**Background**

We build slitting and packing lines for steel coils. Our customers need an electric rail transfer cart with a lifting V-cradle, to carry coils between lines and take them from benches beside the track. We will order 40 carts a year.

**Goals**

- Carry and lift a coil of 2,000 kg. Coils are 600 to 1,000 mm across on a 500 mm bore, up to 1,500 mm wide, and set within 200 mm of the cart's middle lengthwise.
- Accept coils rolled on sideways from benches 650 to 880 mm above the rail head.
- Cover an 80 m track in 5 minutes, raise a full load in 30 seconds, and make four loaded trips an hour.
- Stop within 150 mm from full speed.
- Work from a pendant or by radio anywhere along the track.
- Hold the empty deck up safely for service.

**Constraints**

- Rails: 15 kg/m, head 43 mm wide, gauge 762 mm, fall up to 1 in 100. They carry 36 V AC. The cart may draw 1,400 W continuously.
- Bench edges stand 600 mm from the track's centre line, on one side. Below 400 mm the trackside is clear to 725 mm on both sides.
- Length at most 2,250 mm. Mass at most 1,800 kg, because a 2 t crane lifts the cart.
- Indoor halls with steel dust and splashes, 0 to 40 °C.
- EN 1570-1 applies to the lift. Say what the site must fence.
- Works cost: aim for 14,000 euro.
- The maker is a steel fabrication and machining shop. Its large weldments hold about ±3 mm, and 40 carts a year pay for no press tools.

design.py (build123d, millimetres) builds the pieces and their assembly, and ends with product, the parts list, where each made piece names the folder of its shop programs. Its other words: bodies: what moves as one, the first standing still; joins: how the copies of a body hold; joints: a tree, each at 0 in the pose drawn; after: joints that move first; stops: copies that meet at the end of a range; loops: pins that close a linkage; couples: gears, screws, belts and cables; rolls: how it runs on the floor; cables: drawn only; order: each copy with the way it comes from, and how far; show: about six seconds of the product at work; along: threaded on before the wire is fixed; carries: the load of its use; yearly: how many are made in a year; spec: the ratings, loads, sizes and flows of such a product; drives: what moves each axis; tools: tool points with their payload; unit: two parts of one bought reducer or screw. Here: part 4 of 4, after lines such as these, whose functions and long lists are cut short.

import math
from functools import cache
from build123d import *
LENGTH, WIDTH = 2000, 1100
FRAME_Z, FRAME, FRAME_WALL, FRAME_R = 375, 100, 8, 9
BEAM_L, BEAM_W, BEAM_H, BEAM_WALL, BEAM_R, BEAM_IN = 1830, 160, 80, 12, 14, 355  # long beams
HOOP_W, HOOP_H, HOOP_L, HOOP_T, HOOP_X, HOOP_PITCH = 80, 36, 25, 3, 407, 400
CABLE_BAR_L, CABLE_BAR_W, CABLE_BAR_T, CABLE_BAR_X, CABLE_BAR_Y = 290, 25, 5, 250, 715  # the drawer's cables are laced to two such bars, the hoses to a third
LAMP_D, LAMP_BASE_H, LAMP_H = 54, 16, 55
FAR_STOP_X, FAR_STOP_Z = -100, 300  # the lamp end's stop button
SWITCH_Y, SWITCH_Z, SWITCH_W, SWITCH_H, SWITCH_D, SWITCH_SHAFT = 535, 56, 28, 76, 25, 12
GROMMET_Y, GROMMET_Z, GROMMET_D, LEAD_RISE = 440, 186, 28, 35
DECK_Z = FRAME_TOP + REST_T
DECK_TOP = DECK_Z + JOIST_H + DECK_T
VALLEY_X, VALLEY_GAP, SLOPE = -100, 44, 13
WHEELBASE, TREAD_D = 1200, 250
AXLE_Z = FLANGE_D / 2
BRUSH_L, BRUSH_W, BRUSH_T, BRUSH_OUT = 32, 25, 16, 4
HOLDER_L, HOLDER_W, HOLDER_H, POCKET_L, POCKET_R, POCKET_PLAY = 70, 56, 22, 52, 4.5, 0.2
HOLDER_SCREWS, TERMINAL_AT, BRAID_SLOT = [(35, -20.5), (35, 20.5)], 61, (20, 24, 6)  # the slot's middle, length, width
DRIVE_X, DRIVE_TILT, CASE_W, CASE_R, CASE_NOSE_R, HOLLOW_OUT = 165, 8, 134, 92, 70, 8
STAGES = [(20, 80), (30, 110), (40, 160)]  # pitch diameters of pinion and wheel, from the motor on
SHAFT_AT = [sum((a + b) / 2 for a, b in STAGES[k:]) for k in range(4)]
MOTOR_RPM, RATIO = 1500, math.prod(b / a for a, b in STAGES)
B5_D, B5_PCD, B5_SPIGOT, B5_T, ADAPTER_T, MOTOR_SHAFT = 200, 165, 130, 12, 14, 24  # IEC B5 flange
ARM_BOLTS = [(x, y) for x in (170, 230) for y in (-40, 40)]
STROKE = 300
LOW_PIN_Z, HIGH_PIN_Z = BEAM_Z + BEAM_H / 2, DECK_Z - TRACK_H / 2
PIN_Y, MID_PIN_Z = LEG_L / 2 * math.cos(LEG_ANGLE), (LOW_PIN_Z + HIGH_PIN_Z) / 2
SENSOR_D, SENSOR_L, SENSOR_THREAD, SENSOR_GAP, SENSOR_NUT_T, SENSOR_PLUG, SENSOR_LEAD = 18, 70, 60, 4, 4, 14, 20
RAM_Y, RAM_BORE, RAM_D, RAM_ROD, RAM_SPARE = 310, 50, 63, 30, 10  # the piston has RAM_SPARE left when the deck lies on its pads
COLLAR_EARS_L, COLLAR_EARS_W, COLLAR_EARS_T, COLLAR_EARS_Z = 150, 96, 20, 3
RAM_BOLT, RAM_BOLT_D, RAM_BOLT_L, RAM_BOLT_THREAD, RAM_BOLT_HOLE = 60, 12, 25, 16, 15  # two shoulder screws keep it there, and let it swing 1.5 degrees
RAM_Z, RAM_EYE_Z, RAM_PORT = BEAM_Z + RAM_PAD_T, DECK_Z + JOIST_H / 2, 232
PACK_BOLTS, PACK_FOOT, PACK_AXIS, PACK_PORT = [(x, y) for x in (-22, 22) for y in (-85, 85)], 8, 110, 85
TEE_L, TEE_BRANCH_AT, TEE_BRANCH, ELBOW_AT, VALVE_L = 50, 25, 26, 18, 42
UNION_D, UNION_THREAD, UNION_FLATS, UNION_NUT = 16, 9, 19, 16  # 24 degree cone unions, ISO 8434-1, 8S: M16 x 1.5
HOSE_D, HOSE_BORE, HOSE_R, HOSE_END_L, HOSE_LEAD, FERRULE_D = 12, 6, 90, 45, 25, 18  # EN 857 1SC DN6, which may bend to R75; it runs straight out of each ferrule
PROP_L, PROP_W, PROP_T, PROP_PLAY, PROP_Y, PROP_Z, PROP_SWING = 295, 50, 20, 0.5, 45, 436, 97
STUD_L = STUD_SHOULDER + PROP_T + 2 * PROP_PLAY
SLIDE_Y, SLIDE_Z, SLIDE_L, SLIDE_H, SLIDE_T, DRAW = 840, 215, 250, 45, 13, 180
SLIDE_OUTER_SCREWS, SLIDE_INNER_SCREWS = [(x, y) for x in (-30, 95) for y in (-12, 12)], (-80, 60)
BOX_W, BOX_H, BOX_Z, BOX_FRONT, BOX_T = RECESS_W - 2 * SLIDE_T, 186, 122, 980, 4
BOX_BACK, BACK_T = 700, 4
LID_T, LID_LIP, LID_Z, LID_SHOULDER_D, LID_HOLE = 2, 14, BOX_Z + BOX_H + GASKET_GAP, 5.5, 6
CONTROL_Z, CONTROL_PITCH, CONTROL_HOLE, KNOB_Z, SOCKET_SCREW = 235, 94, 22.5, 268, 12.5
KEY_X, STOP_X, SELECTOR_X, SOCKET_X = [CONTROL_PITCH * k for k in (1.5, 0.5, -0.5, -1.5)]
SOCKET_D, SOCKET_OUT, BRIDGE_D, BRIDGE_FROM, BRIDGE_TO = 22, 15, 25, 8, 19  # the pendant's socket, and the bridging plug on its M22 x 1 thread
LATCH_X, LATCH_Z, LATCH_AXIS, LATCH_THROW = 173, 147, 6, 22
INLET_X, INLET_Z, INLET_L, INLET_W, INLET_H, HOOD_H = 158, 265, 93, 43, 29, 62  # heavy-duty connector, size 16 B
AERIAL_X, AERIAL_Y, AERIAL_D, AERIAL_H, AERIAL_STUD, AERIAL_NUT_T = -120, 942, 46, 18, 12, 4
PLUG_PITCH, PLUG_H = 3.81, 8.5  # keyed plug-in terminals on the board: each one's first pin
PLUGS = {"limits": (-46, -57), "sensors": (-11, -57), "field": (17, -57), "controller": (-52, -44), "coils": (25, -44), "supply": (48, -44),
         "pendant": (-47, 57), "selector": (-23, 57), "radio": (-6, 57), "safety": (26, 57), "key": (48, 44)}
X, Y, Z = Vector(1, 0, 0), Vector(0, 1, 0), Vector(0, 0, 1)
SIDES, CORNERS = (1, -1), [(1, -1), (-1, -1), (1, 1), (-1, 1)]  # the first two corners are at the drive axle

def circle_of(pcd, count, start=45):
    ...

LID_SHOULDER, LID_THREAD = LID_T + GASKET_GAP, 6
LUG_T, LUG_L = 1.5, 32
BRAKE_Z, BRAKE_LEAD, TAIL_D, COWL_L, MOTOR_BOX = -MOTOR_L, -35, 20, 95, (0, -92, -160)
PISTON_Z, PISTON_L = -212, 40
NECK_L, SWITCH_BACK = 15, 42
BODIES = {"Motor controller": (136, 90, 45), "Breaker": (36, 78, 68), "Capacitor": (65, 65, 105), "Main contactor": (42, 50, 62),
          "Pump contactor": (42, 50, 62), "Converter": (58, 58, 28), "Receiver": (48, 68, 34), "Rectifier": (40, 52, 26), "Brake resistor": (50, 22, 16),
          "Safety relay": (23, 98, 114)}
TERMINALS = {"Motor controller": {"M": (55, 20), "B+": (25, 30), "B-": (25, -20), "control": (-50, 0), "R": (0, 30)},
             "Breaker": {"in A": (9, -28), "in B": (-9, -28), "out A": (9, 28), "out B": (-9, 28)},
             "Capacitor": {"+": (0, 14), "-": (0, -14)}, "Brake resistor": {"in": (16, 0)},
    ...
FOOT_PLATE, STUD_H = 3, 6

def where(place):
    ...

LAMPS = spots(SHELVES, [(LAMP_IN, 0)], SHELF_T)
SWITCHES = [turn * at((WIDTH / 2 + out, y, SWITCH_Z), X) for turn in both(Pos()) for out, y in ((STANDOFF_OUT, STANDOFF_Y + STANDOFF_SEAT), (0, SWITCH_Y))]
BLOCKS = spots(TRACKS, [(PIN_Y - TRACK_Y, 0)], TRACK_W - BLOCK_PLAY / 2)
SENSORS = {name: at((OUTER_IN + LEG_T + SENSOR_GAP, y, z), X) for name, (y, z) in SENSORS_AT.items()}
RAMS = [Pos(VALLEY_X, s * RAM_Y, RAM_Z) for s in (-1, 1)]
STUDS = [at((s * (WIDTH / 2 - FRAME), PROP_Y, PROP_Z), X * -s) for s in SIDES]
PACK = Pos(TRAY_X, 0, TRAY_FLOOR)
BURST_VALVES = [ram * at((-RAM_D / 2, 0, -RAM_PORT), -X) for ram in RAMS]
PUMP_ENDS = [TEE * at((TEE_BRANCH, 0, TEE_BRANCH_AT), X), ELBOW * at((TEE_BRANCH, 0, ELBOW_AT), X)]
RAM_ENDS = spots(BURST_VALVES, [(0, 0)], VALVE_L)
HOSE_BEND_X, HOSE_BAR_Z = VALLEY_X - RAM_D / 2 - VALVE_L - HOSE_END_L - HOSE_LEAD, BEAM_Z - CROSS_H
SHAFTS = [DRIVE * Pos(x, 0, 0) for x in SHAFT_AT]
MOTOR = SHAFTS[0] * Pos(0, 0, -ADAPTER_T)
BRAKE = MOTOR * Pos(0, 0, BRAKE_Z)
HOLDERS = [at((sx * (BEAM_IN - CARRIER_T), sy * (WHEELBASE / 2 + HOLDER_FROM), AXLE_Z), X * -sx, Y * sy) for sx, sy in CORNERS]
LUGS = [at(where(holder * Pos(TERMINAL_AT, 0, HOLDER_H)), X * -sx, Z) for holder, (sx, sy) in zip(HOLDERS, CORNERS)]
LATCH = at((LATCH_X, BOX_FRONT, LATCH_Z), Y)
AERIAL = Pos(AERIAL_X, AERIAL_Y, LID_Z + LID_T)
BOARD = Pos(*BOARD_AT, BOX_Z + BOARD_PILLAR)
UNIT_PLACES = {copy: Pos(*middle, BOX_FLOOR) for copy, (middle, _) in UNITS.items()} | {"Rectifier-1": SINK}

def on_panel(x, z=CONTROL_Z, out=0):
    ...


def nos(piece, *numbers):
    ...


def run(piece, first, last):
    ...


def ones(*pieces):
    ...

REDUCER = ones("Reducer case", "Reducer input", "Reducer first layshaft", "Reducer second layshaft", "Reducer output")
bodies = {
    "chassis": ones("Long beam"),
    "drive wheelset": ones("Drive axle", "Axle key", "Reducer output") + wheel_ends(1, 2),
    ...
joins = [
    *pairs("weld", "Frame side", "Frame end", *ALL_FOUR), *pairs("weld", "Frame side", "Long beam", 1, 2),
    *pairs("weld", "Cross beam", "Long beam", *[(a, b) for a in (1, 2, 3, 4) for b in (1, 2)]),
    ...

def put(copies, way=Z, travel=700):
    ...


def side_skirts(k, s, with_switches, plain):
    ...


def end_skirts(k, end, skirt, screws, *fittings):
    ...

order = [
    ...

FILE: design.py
    # skirts
    *side_skirts(1, 1, "Short switch skirt", "Long side skirt"), *side_skirts(2, -1, "Long switch skirt", "Short side skirt"),
    *end_skirts(1, -1, "Lamp end skirt", run("Skirt screw", 1, 6), put(nos("Stop button", 2), -Y, 200), put(nos("Panel nut", 4), Y, 100)), *end_skirts(2, 1, "Control end skirt", run("Skirt screw", 7, 14))]


# ================================================================ cables and hoses
HOOD_Y = BOX_BACK - INLET_H - HOOD_H
LANE_Z, LANE_FROM, DROP_X, TURN_Y = FRAME_Z + 13, HOOP_X - HOOP_W / 2 + 5, BEAM_IN - 20, CABLE_BAR_Y + 45
# The drawer's cables have 316 free from hood to bar. Their half loop keeps its radius, 3.8 diameters of the thickest, and rolls on by half the draw:
# with the drawer right out it still ends 18 short of the bar.
LOOP_R, LOOP_LEAD = (LANE_Z - INLET_Z) / 2, 15
LOOP_Y = HOOD_Y - LOOP_LEAD - LOOP_R


def cable(d, corners, finish="black rubber", loop=None):
    """Straight runs between the corners, joined by bends of three diameters; the first two may form a loop of a larger radius."""
    points = [Vector(corner) for corner in corners]
    ways = [(b - a).normalized() for a, b in zip(points, points[1:])]
    room = [(b - a).length / (1 if k in (0, len(ways) - 1) else 2) - 0.5 for k, (a, b) in enumerate(zip(points, points[1:]))]
    through = [(points[0], ways[0])]
    for k, point in enumerate(points[1:-1]):
        radius = loop if loop and k < 2 else 3.2 * d
        reach = min(radius * math.tan(math.radians(ways[k].get_angle(ways[k + 1])) / 2), room[k], room[k + 1])
        through += [(point - ways[k] * reach, ways[k]), (point + ways[k + 1] * reach, ways[k + 1])] if reach > 1 else [(point, ways[k])]
    through.append((points[-1], ways[-1]))
    in_drawer = lambda p: abs(p.X) < BOX_W / 2 and p.Y > HOOD_Y - 1 and BOX_Z < p.Z < BOX_Z + BOX_H
    return {"d": d, "finish": finish, "through": [["drawer" if in_drawer(p) else "chassis", [round(v, 1) for v in p], [round(v, 3) for v in way]] for p, way in through]}


def terminal(unit, name, n=1):
    return where(UNIT_PLACES[f"{unit}-{n}"] * Pos(*TERMINALS[unit][name], BODIES[unit][2] + STUD_H))


def plug(name, pin=1):
    x, y = PLUGS[name]
    return where(BOARD * Pos(x + PLUG_PITCH * (pin - 1), y, PLUG_H))


def jumper(d, a, b, finish, rise=0):
    z = max(a[2], b[2]) + 3.5 * d + rise
    return cable(d, [a, (*a[:2], z), (*b[:2], z), b], finish)


def panel_wire(x, depth, to, z):
    """From the back of a control, up to z, and over the switchgear to a terminal."""
    y = BOX_FRONT - depth
    return cable(3, [(x, y, CONTROL_Z), (x, y - 15, CONTROL_Z), (x, y - 15, z), (*to[:2], z), to], "grey plastic")


def hose(pump_end, ram_end):
    start, end = [where(place * Pos(0, 0, HOSE_END_L)) for place in (pump_end, ram_end)]
    x = HOSE_BEND_X - HOSE_R
    return cable(HOSE_D, [start, (x, start[1], HOSE_BAR_Z + HOSE_D / 3), (x, *end[1:]), end], loop=HOSE_R)


def from_rectifier(name, to, finish, z):
    x, y, level = terminal("Rectifier", name)
    return cable(6, [(x, y, level), (x, y + 18, level), (x, y + 18, z), (*to[:2], z), to], finish)


def harness(side, leads):
    """Wires from the drawer's terminals to the inlet on that side, and cables from its hood: through a rolling loop, over the cable bar and along the long beam."""
    cables, lane, entry = [], LANE_FROM, INLET_X + INLET_L / 2 - 5
    for k, (d, start, on_beam, tail) in enumerate(leads):
        x, pin, turn_y = side * (entry - d / 2), side * (INLET_X + 9 * (4 - k)), TURN_Y + 13 * k
        entry -= d + 2
        cables.append(cable(min(d, 7), [start, (*start[:2], INLET_Z), (pin, BOX_BACK + 45, INLET_Z), (pin, BOX_BACK + 12, INLET_Z)], "grey plastic"))
        corners = [(x, HOOD_Y, INLET_Z), (x, LOOP_Y, INLET_Z), (x, LOOP_Y, LANE_Z), (x, turn_y, LANE_Z)]
        if on_beam:
            corners += [(side * (lane + d / 2), turn_y, LANE_Z), (side * (lane + d / 2), tail[0][1] + 80 * (tail[0][2] > LANE_Z or d > 10), LANE_Z)]
            lane += d + 1.5
        else:
            corners.append((tail[0][0], turn_y, LANE_Z))
        cables.append(cable(d, corners + tail, loop=LOOP_R))
    return cables


def dropped(x, end):
    """Off the beam at x, down to the height of the end, and across to it."""
    return [(x, end[1], LANE_Z), (x, *end[1:]), end]


def to_brush(k):
    x, y, z = where(LUGS[k - 1] * Pos(LUG_L, 0, 4))
    return [(x, y, LANE_Z if y < 0 else z + 80), (x, y, z)]


def to_sensor(name):
    x, y, z = where(SENSORS[name] * Pos(SENSOR_LEAD, 0, SENSOR_L))
    return [(x, y + 110, z), (x, y, z)]


def to_switch(k):
    x, y, z = where(SWITCHES[k - 1] * Pos(0, SWITCH_H + 14, SWITCH_D / 2))
    side, stands_off = math.copysign(1, x), k % 2
    hole = side * (GROMMET_Y + (-4 if stands_off else 4))
    return dropped(side * DROP_X, (side * (WIDTH / 2 + 28), hole, GROMMET_Z)) + [(x, y, GROMMET_Z + LEAD_RISE), (x, y, z)]


FAR_LAMP, NEAR_LAMP = [where(lamp * Pos(LAMP_D / 2, 0, LAMP_BASE_H / 2)) for lamp in LAMPS]
BRAKE_WAY = [where(BRAKE * Pos(-r, 0, BRAKE_LEAD)) for r in (120, 62)]
BY_DRAWER = BOX_W / 2 + 43
POLES = [("+", "red plastic"), ("-", "black plastic")]
AERIAL_IN = terminal("Receiver", "aerial")
AERIAL_SLACK = [(x, y, LID_Z - 28) for x, y in ((AERIAL_X, AERIAL_Y), (-190, AERIAL_Y), (-190, 780), (AERIAL_IN[0], 780), AERIAL_IN[:2])]
TETHER = [(0, -BRIDGE_D / 2, BRIDGE_TO - 3), (0, -40, BRIDGE_TO - 3), (SOCKET_SCREW, -40, 3), (SOCKET_SCREW, -SOCKET_SCREW - 3, 3)]

# Supply rails:
#   36 V AC, 60 A: running rails > wheels > slip rings > brushes (10 mm2 each) > inlets > breaker (63 A) > rectifier (100 A, soft start).
#     It carries 15 A rms in steady loaded travel, 40 A in lifting, and 50 to 59 A with the motor at its full 1 kW.
#   DC link, 49 V idle, 35 A at most: rectifier > three capacitors (141 mF) > main contactor > motor controller and pump contactor.
#     At 1 kW it stands at 43 V, with 1 V of ripple and 17 A in each can; at the far end of the track it stays above 34 V.
#     The controller gives the motor 70 A only below half speed, and puts braking energy into the resistor from 56 V. Travel and lift never run together.
#   24 V DC, 4 A: link > converter (from 18 V) > relay board (fuse 4 A) > key switch > safety relay > K4 > brake, valve, lamps and both contactors.
#     Only the receiver and the safety relay itself are fed ahead of the stops; the buttons of pendant and receiver are fed from behind them.
#   Stop chain, two channels, in both modes, wired clear of the board: safety relay > the pendant's stop (or the bridging plug) > the receiver's
#     two stop relays > the lamp end's stop button > the drawer's > safety relay. The cart's buttons come last, so that no fault in the pendant's cable gets past them.
#     The receiver's relays open on the handset's stop, and in radio mode on a lost signal too. The safety relay trips on a short between the
#     channels or to 24 V, and closes again only after both channels have opened and both contactors have dropped (their mirror contacts).
#     K4 then pulls in only when no button is held (K5). The selector's first pole picks whose buttons count. Its second, closed for
#     the pendant, lies across the receiver's mode input, clear of the board and fed ahead of the stops; a broken wire counts as radio mode.
#   No pole touches the frame, and at these voltages nothing is earthed. Transformer, pendant and handset are left out.
# Loads and inputs:
#   travel motor, 35 A, 70 A peak: motor controller, set to 36 V and 17 m/min, 2 x 10 mm2.    pump motor, 20 A: pump contactor, 2 x 10 mm2.
#   brake, 1 A: relay K1, which the controller holds until its ramp has stopped the cart, and the safety relay's second contact. Its coil runs down
#     against 28 V, so it grips about 0.06 s after a stop: 17 mm at full speed, and under 75 mm to rest on level, dry rail.
#   pump contactor's coil: K2.    lowering valve, 0.8 A: K3; K6 and K7 shut it at the down sensor, until DOWN has been let go for about 3 s.
#   main contactor's coil: K4.    two lamps with sounders: diodes from K1, K2 and K3.
#   four limit switches: "limits"; each way the one on the stand-off slows the cart, and the one on the skirt stops it.
#   lift sensors: "sensors"; the top one passes UP on pins 1 and 2, the down one gives LOW on pin 5, for full speed and the pause.
#   pendant socket, receiver, selector, key switch and safety relay: their own plugs. Any stop cuts both motors, the valve and the brake's current at once.
# A cable of several cores is drawn to one of its terminals
cables = [
    *harness(1, [
        (6, plug("field", 7), False, [(BY_DRAWER, TURN_Y, NEAR_LAMP[2]), (BY_DRAWER, 880, NEAR_LAMP[2]), (NEAR_LAMP[0], 900, NEAR_LAMP[2]), NEAR_LAMP]),
        (7, terminal("Breaker", "in A"), False, to_brush(3)),
        (7, plug("limits", 7), True, to_switch(2)), (7, plug("limits", 5), True, to_switch(1)),
        (6, plug("sensors", 2), True, to_sensor("top")),
        (16, terminal("Pump contactor", "out"), True, dropped(DROP_X, where(PACK * Pos(155, 0, PACK_AXIS + 70)))),
        (6, plug("sensors", 5), True, to_sensor("down")),
        (7, terminal("Breaker", "in A"), True, to_brush(1))]),
    *harness(-1, [
        (7, terminal("Breaker", "in B"), False, to_brush(4)),
        (6, plug("field", 3), True, dropped(-DROP_X, where(PACK * Pos(-19, 0, PACK_AXIS + 110)))),
        (7, plug("limits", 1), True, to_switch(3)), (7, plug("limits", 3), True, to_switch(4)),
        (6, plug("field", 1), True, [(*BRAKE_WAY[0][:2], LANE_Z), *BRAKE_WAY]),
        (7, terminal("Breaker", "in B"), True, to_brush(2)),
        (16, terminal("Motor controller", "M"), True, dropped(-250, where(MOTOR * Pos(MOTOR_BOX) * Pos(0, -6, -60)))),
        (6, plug("field", 5), True, [(0, -880, LANE_Z), (0, -880, FAR_LAMP[2]), FAR_LAMP]),
        (5, terminal("Receiver", "stop out"), True, [(FAR_STOP_X, -890, LANE_Z), (FAR_STOP_X, -890, FAR_STOP_Z), (FAR_STOP_X, SWITCH_BACK - LENGTH / 2, FAR_STOP_Z)])]),
    *[from_rectifier(name, terminal(*to), finish, z) for name, to, finish, z in (
        ("A", ("Breaker", "out A"), "brown plastic", 288), ("B", ("Breaker", "out B"), "blue plastic", 248),
        ("+", ("Capacitor", "+"), "red plastic", 296), ("-", ("Capacitor", "-"), "black plastic", 280))],
    *[jumper(6, terminal("Capacitor", pole, n), terminal("Capacitor", pole, n + 1), finish, -2) for pole, finish in POLES for n in (1, 2)],
    *[jumper(6, terminal(*a), terminal(*b), finish, rise) for a, b, finish, rise in (
        (("Capacitor", "+", 3), ("Main contactor", "in"), "red plastic", 20), (("Main contactor", "out"), ("Motor controller", "B+"), "red plastic", 30),
        (("Capacitor", "-", 2), ("Motor controller", "B-"), "black plastic", 28), (("Main contactor", "out"), ("Pump contactor", "in +"), "red plastic", 0),
        (("Capacitor", "-", 3), ("Pump contactor", "in -"), "black plastic", 30))],
    *[jumper(3, terminal("Capacitor", pole), terminal("Converter", f"in {pole}"), finish) for pole, finish in POLES],
    jumper(4, terminal("Motor controller", "R"), terminal("Brake resistor", "in"), "white plastic", 62),
    cable(3, [where(AERIAL * Pos(0, 0, -AERIAL_STUD)), *AERIAL_SLACK, AERIAL_IN]),  # long enough to lift the lid and unplug it
    *[jumper(4, terminal(*a), b, "grey plastic", rise) for a, b, rise in (
        (("Converter", "out"), plug("supply"), 20), (("Main contactor", "coil"), plug("coils", 1), 54), (("Pump contactor", "coil"), plug("coils", 3), 44),
        (("Motor controller", "control"), plug("controller", 2), 0), (("Receiver", "out"), plug("radio", 3), 10), (("Safety relay", "board"), plug("safety", 3), 12),
        (("Safety relay", "feedback"), terminal("Main contactor", "mirror"), 0), (("Main contactor", "mirror"), terminal("Pump contactor", "mirror"), 16))],
    *[panel_wire(*wire) for wire in (
        (KEY_X, SWITCH_BACK, plug("key"), 286), (SELECTOR_X, SWITCH_BACK, plug("selector", 2), 258), (SOCKET_X, SOCKET_OUT, plug("pendant", 3), 258),
        (SOCKET_X, SOCKET_OUT, terminal("Safety relay", "chain out"), 278), (SOCKET_X, SOCKET_OUT, terminal("Receiver", "stop in"), 264),
        (STOP_X, SWITCH_BACK, terminal("Safety relay", "chain in"), 264),
        (SELECTOR_X, SWITCH_BACK, terminal("Receiver", "mode"), 270))],
    # the stop chain's way back from the lamp end's button, through the inlet to the drawer's own
    cable(3, [*[(STOP_X, BOX_FRONT - SWITCH_BACK - y, z) for y, z in ((0, CONTROL_Z), (15, CONTROL_Z), (15, 258))],
              *[(36 - INLET_X, BOX_BACK + y, 258) for y in (45, 12)]], "grey plastic"),
    cable(1, [where(on_panel(SOCKET_X) * Pos(point)) for point in TETHER], "black plastic"),  # the bridging plug's tether, from one of the socket's screws
    # each brush's braid, through the slot in its holder to the terminal
    *[cable(3, [where(holder * Pos(x, 0, z)) for x, z in ((BRAID_SLOT[0], BRUSH_T), (BRAID_SLOT[0], HOLDER_H + 7), (TERMINAL_AT - 20, HOLDER_H + 7), (TERMINAL_AT - 6, HOLDER_H + 2))], "copper")
      for holder in HOLDERS],
    *[hose(*ends) for ends in zip(PUMP_ENDS, RAM_ENDS)]]


# ================================================================ pieces
GREY, DARK, YELLOW, BLUE, ZINC = "#555a5c paint", "#2c2f31 paint", "#fdb913 paint", "#1f63a8 paint", "zinc steel"
STEEL = "mild steel S235"


def made(material, finish, *names):
    return {name: {"folder": name.lower().replace(" ", "_"), "material": material, "finish": finish} for name in names}


def unit(name, **parts):
    """A bought unit: for each of its parts the finish, material, grams and threads."""
    return {part.replace("_", " "): {"bought": name, "finish": finish, "material": material, "grams": grams, **({"threads": threads} if threads else {})}
            for part, (finish, material, grams, *threads) in parts.items()}


def thread(male, d, pitch, start, end, xy=(0, 0)):
    return {"male": male, "d": d, "pitch": pitch, "from": [*xy, start], "to": [*xy, end]}


def side_union(z):
    return {"male": True, "d": UNION_D, "pitch": 1.5, "from": [TEE_BRANCH, 0, z], "to": [TEE_BRANCH - UNION_THREAD - 3, 0, z]}


def end_union(z):
    return thread(True, UNION_D, 1.5, z, z - UNION_THREAD - 3)


SWIVEL = thread(False, UNION_D, 1.5, -UNION_THREAD, 0)
PANEL_NECK = thread(True, 22, 1.5, 0, -NECK_L)
pieces = {
    **made(STEEL, GREY, "Frame side", "Frame end", "Long beam", "Cross beam", "Cross cap", "Beam cap", "Locating plate", "Cylinder pad", "Rest pad", "Corner post", "Seam post",
           "Side rail", "End rail", "Skirt tab", "Door post", "Sill", "Drawer hanger", "Sensor bracket", "Track", "Track keeper", "Pivot boss", "Torque boss", "Pump tray", "Cable hoop",
           "Lamp end skirt", "Control end skirt", "Middle skirt", "Long side skirt", "Short side skirt", "Long switch skirt", "Short switch skirt",
           "Inner tie", "Outer tie", "Torque arm", "Prop stud", "Prop stop", "Prop handle", "Cable bar",
           "Drawer tub", "Control panel", "Gland plate", "Drawer lid", "Drawer rim", "Torque eye", "Recess tab"),
    **made("structural steel S355", GREY, "Lifting eye", "Inner leg", "Outer leg"),
    **made(STEEL, YELLOW, "Deck side", "Deck end", "Deck joist", "Deck stringer", "Cylinder bar", "Pivot lug", "Deck plate", "Service prop",
           *[f"{wing} cradle {part}" for wing in ("High", "Low") for part in ("end", "rib", "wall")]),
    **made("structural steel S355", YELLOW, "High cradle top", "Low cradle top"),  # a narrow coil may bear between two ribs
    **made(STEEL, BLUE, "Lamp bracket", "Switch bracket", "Bearing cover"),
    **made(STEEL, ZINC, "Thrust ring", "Locating ring"),
    **made("structural steel S355", ZINC, "Axle end plate", "Pin cap"),
    **made("steel C45", "blackened steel", "Drive axle", "Idle axle", "Seal collar", "Pivot pin", "Foot pin", "Pad spacer"),
    **made("alloy steel 42CrMo4", "steel", "Wheel"),
    **made("ductile iron", BLUE, "Bearing housing"),
    **made("acetal (POM)", "white plastic", "Slide block"),
    **made("brass C360", "brass", "Slip ring", "Brush holder"),
    **made("phenolic laminate", "#8a5a2b plastic", "Insulating sleeve", "Insulating washer", "Brush carrier"),
    **made("rubber NBR", "black rubber", "Rubber pad"),
    **made("foam", "black rubber", "Lid gasket"),  # soft closed-cell EPDM, self-adhesive
    **made("stainless steel 304", "stainless steel", "Brush spring"),
    **made("aluminium 6063-T6", "black anodised aluminium", "Heat sink"),
    **made("FR4", "green plastic", "Relay board"),
    **{name: {"bought": size, "finish": "#cdb36a brass", "material": "steel"} for name, size in (
        ("Skirt screw", "ISO7045 M6x10"), ("Bracket screw", "ISO7045 M5x12"), ("Standoff screw", "ISO7045 M5x16"))},  # steel with yellow zinc
    **{name: {"bought": size} for name, size in {
        "Lamp nut": "ISO4035 M10", "Switch screw": "ISO7045 M4x35", "Pin screw": "ISO4762 M8x20", "Foot screw": "ISO4762 M12x60", "Keeper screw": "ISO10642 M6x16",
        "Pump bolt": "ISO4017 M8x16", "Short M6 screw": "ISO4762 M6x12", "Axle bolt": "ISO4017 M12x35", "Cover bolt": "ISO4017 M8x30", "Housing washer": "ISO7089 M16",
        "Housing bolt": "ISO4017 M16x80", "Drive screw": "ISO4762 M10x25", "Torque washer": "ISO7089 M16", "Torque bolt": "ISO4017 M16x70", "Carrier bolt": "ISO4017 M8x25",
        "Holder screw": "ISO4762 M6x35", "Drawer screw": "ISO7045 M4x8", "Rail screw": "ISO7045 M4x16", "Runner screw": "ISO7045 M4x10", "Knob nut": "ISO4032 M8",
        "Small screw": "ISO7045 M3x6", "Sink screw": "ISO7045 M4x12", "Board pillar": "STANDOFF M3x12", "Stud bolt": "ISO4017 M8x16",
        "Bracket nut": "ISO7040 M5", "Switch nut": "ISO10511 M4"}.items()},
    **unit("three-stage helical reducer 58.7:1, hollow shaft 65, IEC B5 input, with lip seals",
           Reducer_case=(DARK, "cast iron", 30000, *[thread(False, 10, 1.5, CASE_W, CASE_W - 16, xy) for xy in ARM_BOLTS],
                         *[thread(False, 10, 1.5, -ADAPTER_T, 0, (SHAFT_AT[0] + x, y)) for x, y in circle_of(B5_PCD, 4)]),
           Reducer_input=("steel", "steel", 400), Reducer_first_layshaft=("steel", "steel", 1100), Reducer_second_layshaft=("steel", "steel", 2200), Reducer_output=("steel", "steel", 7800)),
    **unit("DC traction motor 36 V 1000 W 1500 rpm IP44, with spring-applied brake 24 V 10 N m",
           Motor_frame=(DARK, "steel", 16000), Motor_armature=("copper", "steel", 9000), Brake_body=("steel", "steel", 3400), Brake_disc=("dark grey plastic", "steel", 300),
           Motor_fan=("black plastic", "PA6", 70), Fan_cowl=(DARK, "steel", 650)),
    **unit("spherical roller bearing 22210, 50 x 90 x 23", Bearing_inner_ring=("steel", "steel", 380), Bearing_outer_ring=("steel", "steel", 240)),
    **unit("rotary shaft lip seal 60 x 80 x 10", Lip_seal=("black rubber", "rubber NBR", 25)),
    **unit("large washer ISO 7093, 8.4 x 24 x 2", Large_washer=(ZINC, "steel", 6)),
    **unit("grease nipple DIN 71412 C M6, angled 90 degrees", Grease_nipple=(ZINC, "steel", 14, thread(True, 6, 1, 0, -5.5))),
    **unit("PTFE-lined flanged bush 30 x 34 x 26, ISO 3547", Pivot_bush=("bronze", "steel", 45)),
    **unit("shim washers DIN 988 35 x 45, a pack of 3.5", Shim_pack=("steel", "steel", 17)),
    **unit("parallel key DIN 6885 A 18 x 11 x 110", Axle_key=("steel", "steel", 165)),
    **unit("rubber-metal bush 16 x 50 x 42/48, 3.5 kN radial", Torque_bush=("black rubber", "steel", 300)),
    **unit("copper-graphite brush 25 x 16 x 32 with braid, 60 A", Carbon_brush=("#3a3432 plastic", "graphite", 55)),
    **unit("tubular cable lug 10 mm2 M6", Cable_lug=("copper", "copper", 8)),
    **unit("single-acting hydraulic cylinder 50/30 x 310, 160 bar, with ball collar and maintenance-free ball eye",
           Cylinder_barrel=("black paint", "steel", 6600, {"male": False, "d": 18, "pitch": 1.5, "from": [-RAM_D / 2, 0, -RAM_PORT], "to": [14 - RAM_D / 2, 0, -RAM_PORT]},
                            *[thread(False, 10, 1.5, COLLAR_EARS_Z, COLLAR_EARS_Z + COLLAR_EARS_T, (s * RAM_BOLT, 0)) for s in SIDES]),
           Cylinder_rod=("chrome", "steel", 3000), Eye_ball=("chrome", "steel", 80)),
    **unit("shoulder screw ISO 7379 12 x 25, M10", Cylinder_bolt=("blackened steel", "steel", 48, thread(True, 10, 1.5, -RAM_BOLT_L, -RAM_BOLT_L - RAM_BOLT_THREAD))),
    **unit("hose-burst valve M18 x 1.5", Burst_valve=(ZINC, "steel", 110, thread(True, 18, 1.5, 0, -12), end_union(VALVE_L))),
    **unit("hydraulic power pack 48 V 800 W, 4 l/min, relief valve 75 bar, check valve, 24 V lowering valve with flow control",
           Power_pack=("black paint", "steel", 18000, {"male": False, "d": 18, "pitch": 1.5, "from": [0, PACK_PORT, PACK_AXIS], "to": [0, PACK_PORT - 14, PACK_AXIS]})),
    **unit("hydraulic run tee, adjustable stud M18 x 1.5", Hose_tee=(ZINC, "steel", 140, thread(True, 18, 1.5, 0, -12), end_union(TEE_L), side_union(TEE_BRANCH_AT))),
    **unit("hydraulic swivel elbow 8S, M16 x 1.5", Hose_elbow=(ZINC, "steel", 80, SWIVEL, side_union(ELBOW_AT))),
    **unit("straight swivel hose end 8S, M16 x 1.5, sold crimped on its DN6 hose, EN 857 1SC", Hose_end=(ZINC, "steel", 60, SWIVEL)),

    **unit("slotted shoulder screw DIN 923 M4 x 6", Lid_screw=(ZINC, "steel", 3, thread(True, 4, 0.7, -LID_SHOULDER, -LID_SHOULDER - LID_THREAD))),
    **unit("inductive proximity switch M18 x 1, 8 mm, 24 V, normally open, with angled plug", Lift_sensor=("chrome", "brass", 70, thread(True, 18, 1, 0, SENSOR_THREAD))),
    **unit("lock nut M18 x 1", Sensor_nut=("nickel", "brass", 8, thread(False, 18, 1, 0, SENSOR_NUT_T))),
    **unit("warning lamp with sounder 24 V 3 W", Lamp_base=("black plastic", "ABS", 70, thread(True, 10, 1.5, 0, -14)), Lamp_dome=("#b3170f plastic", "PC", 35)),
    **unit("limit switch with adjustable roller lever, 5 A, IP65", Limit_switch=("#4a4c48 paint", "zinc", 150), Switch_lever=("steel", "steel", 25)),
    **unit("rubber grommet 20 x 28 x 3", Grommet=("#4a4c48 rubber", "rubber", 4)),
    **unit("emergency stop button 40 mm, latching, 22 mm, two break contacts, 24 V 6 A", Stop_button=("#d8261c plastic", "PA6", 35, PANEL_NECK)),
    **unit("key switch 22 mm with two keys, 24 V 6 A", Key_switch=("chrome", "zinc", 45, PANEL_NECK), Keys=("nickel", "brass", 14)),
    **unit("selector switch 22 mm, two positions, two poles, 24 V 6 A", Selector_switch=("chrome", "zinc", 35, PANEL_NECK), Selector_handle=("black plastic", "PA6", 4)),
    **unit("lock nut M22 x 1.5", Panel_nut=("nickel", "brass", 9, thread(False, 22, 1.5, 0, -5))),
    **unit("flanged circular socket, 9 poles, keyed, with flange gasket, 24 V 5 A", Pendant_socket=("chrome", "zinc", 40, thread(True, SOCKET_D, 1, SOCKET_OUT, BRIDGE_FROM - 3))),
    **unit("circular bridging plug, 9 poles, two links, on a tether, 24 V 5 A", Bridging_plug=("chrome", "zinc", 25, thread(False, SOCKET_D, 1, BRIDGE_FROM, SOCKET_OUT))),
    **unit("star knob 40 with stud M8 x 14", Star_knob=("black plastic", "PA6", 25, thread(True, 8, 1.25, 0, -14))),
    **unit("barrel bolt 110 mm", Latch_body=("stainless steel", "stainless steel 304", 65), Latch_bolt=("stainless steel", "stainless steel 304", 50)),
    **unit("drawer slide 250 mm, 45 kg, travel 180", Slide_rail=(ZINC, "steel", 330, *[thread(False, 4, 0.7, SLIDE_T, SLIDE_T - 4.5, xy) for xy in SLIDE_OUTER_SCREWS]),
           Slide_runner=(ZINC, "steel", 260, *[thread(False, 4, 0.7, 0, 8.3, (x, 0)) for x in SLIDE_INNER_SCREWS])),
    **unit("heavy-duty connector set 16 B, keyed, 4 x 70 A and 24 x 10 A: bulkhead housing with locking lever, and hood with cable seal",
           Drawer_inlet=("grey paint", "aluminium", 260), Cable_hood=("grey paint", "aluminium", 340)),
    **unit("reversing DC motor controller 24-60 V 70 A, input limited to 35 A, with ramps, creep input, brake output and braking chopper",
           Motor_controller=("black plastic", "aluminium", 700)),
    **unit("braking resistor 10 ohm 50 W, aluminium-clad", Brake_resistor=("aluminium", "aluminium", 35)),
    **unit("two-pole circuit breaker 63 A", Breaker=("white plastic", "PA6-GF30 V0", 240)),
    **unit("electrolytic capacitor 47000 uF 63 V, 64 x 105, 25 A of ripple at 65 C, with clamp", Capacitor=("blue plastic", "aluminium", 450)),
    **unit("DC main contactor 100 A, coil 24 V, with mirror contact", Main_contactor=("black plastic", "PA6-GF30 V0", 400)),
    **unit("two-pole DC contactor 50 A, coil 24 V, with mirror contact", Pump_contactor=("black plastic", "PA6-GF30 V0", 400)),
    **unit("two-channel safety relay 24 V 2 W, with test pulses, feedback loop and two contacts of 6 A", Safety_relay=("yellow plastic", "PA6-GF30 V0", 190)),
    **unit("DC converter 18-75 V to 24 V 100 W, fused", Converter=("aluminium", "aluminium", 200)),
    **unit("radio remote receiver, 4 channels, two stop relays and a mode input, 24 V", Receiver=("orange plastic", "ABS", 150)),
    **unit("low-profile aerial 433 MHz for metal lids, sealed stud M12 x 1.5, 0.5 m lead", Aerial=("black plastic", "ABS", 45, thread(True, 12, 1.5, 0, -AERIAL_STUD))),
    **unit("lock nut M12 x 1.5", Aerial_nut=("nickel", "brass", 5, thread(False, 12, 1.5, 0, AERIAL_NUT_T))),
    **unit("half-controlled bridge rectifier module 100 A 400 V, with soft start", Rectifier=("black plastic", "PBT-GF30 V0", 170))}


def axle_joint(name, body, place):
    return {"name": name, "type": "hinge", "on": "chassis", "moves": body, "at": where(place), "axis": X}


LOAD_AT = (VALLEY_X, 0, DECK_TOP + 20)
product = {
    "name": "2 t low-voltage rail transfer cart with lifting V-cradle",
    "yearly": 40,
    "pieces": pieces,
    "bodies": bodies,
    "joins": joins,
    "joints": [
        axle_joint("travel", "drive wheelset", Pos(0, -WHEELBASE / 2, AXLE_Z)), axle_joint("idle axle", "idle wheelset", Pos(0, WHEELBASE / 2, AXLE_Z)),
        axle_joint("motor", "rotor", SHAFTS[0]), axle_joint("first layshaft", "first layshaft", SHAFTS[1]), axle_joint("second layshaft", "second layshaft", SHAFTS[2]),
        {"name": "lift", "type": "slide", "on": "chassis", "moves": "deck", "at": (VALLEY_X, 0, DECK_Z), "axis": Z, "range": [0, STROKE]},
        axle_joint("scissor foot", "inner legs", Pos(0, -PIN_Y, LOW_PIN_Z)),
        {"name": "scissor cross", "type": "hinge", "on": "inner legs", "moves": "outer legs", "at": (0, 0, MID_PIN_Z), "axis": X},
        *[{"name": f"block {k}", "type": "slide", "on": "chassis" if k < 3 else "deck", "moves": f"block {k}", "at": where(block), "axis": Y} for k, block in enumerate(BLOCKS, 1)],
        *[axle_joint(f"prop {k}", f"prop {k}", stud * Pos(0, 0, STUD_L / 2)) | {"range": [0, PROP_SWING], "after": {"lift": STROKE}} for k, stud in enumerate(STUDS, 1)],
        {"name": "drawer", "type": "slide", "on": "chassis", "moves": "drawer", "at": (0, SLIDE_Y, SLIDE_Z), "axis": Y, "range": [0, DRAW], "after": {"bolt": LATCH_THROW}},
        {"name": "bolt", "type": "slide", "on": "drawer", "moves": "bolt", "at": where(LATCH * Pos(0, 0, LATCH_AXIS)), "axis": -X, "range": [0, LATCH_THROW]}],
    "loops": [{"between": ["outer legs", "deck"], "at": (0, -PIN_Y, HIGH_PIN_Z), "axis": X},
              *[{"between": ["outer legs" if k < 3 else "inner legs", f"block {k}"], "at": where(block), "axis": X} for k, block in enumerate(BLOCKS, 1)]],
    "couples": [{"follows": follows, "drive": drive, "ratio": -wheel / pinion, "between": between, "unit": True} for follows, drive, (pinion, wheel), between in (
        ("second layshaft", "travel", STAGES[2], REDUCER[3:5]), ("first layshaft", "second layshaft", STAGES[1], REDUCER[2:4]), ("motor", "first layshaft", STAGES[0], REDUCER[1:3]))],
    "stops": [{"joint": "lift", "at": 0, "between": ones("Deck side", "Rest pad")}, {"joint": "lift", "at": STROKE, "between": ones("Cylinder rod", "Cylinder barrel")},
              *[{"joint": f"prop {k}", "at": end, "between": [f"{piece}-{k}" for piece in pair]} for k in (1, 2)
                for end, pair in ((0, ("Prop handle", "Frame side")), (PROP_SWING, ("Service prop", "Prop stop")))],
              *[{"joint": "drawer", "at": end, "between": ones("Slide runner", "Slide rail")} for end in (0, DRAW)],
              *[{"joint": "bolt", "at": end, "between": ones("Latch bolt", "Latch body")} for end in (0, LATCH_THROW)]],
    "rolls": {"along": Y, "wheels": [["travel", "Wheel-1"], ["travel", "Wheel-2"], ["idle axle", "Wheel-3"], ["idle axle", "Wheel-4"]], "driven_by": "travel"},
    # Travel: 6.4 N m x 58.7 x 0.85, and 1500 rpm / 58.7 = 20 m/min, which the controller holds to 17. Lift: 3.5 l/min at 42 V into two pistons of 50.
    # Deck and payload need 64 bar, and 68 with the seals' friction; the relief valve opens at 110% of that, 75 bar.
    "drives": [{"joint": "travel", "by": ones("Motor frame", "Motor armature"), "rated": 320, "peak": 640, "speed": round(0.85 * 6 * MOTOR_RPM / RATIO), "brake": True},
               {"joint": "lift", "by": ones("Cylinder barrel", "Cylinder rod"), "rated": 27500, "peak": 29400, "speed": 15, "brake": True}],
    "tools": [{"on": "Deck plate-1", "at": LOAD_AT, "payload_kg": 2000}],
    "carries": [{"on": ones("High cradle top", "Low cradle top"), "newtons": 19620}],
    "cables": cables,
    "order": order,
    "show": [{"move": {"lift": STROKE}, "seconds": 1.6}, {"move": {"travel": 360}, "seconds": 2.4}, {"move": {"lift": 0}, "seconds": 1.4}, {"move": {"travel": 0}, "seconds": 1.6}],
    "spec": {"size": [None, 2042, None], "grams": 1600000, "volts": 36, "watts": 1400,
             "flows": [{"of": "oil", "bar": 75, "in": where(valve * Pos(0, 0, VALVE_L - 2)), "out": where(ram * Pos(0, 0, PISTON_Z - 6)), "bore": 6} for valve, ram in zip(BURST_VALVES, RAMS)]}}
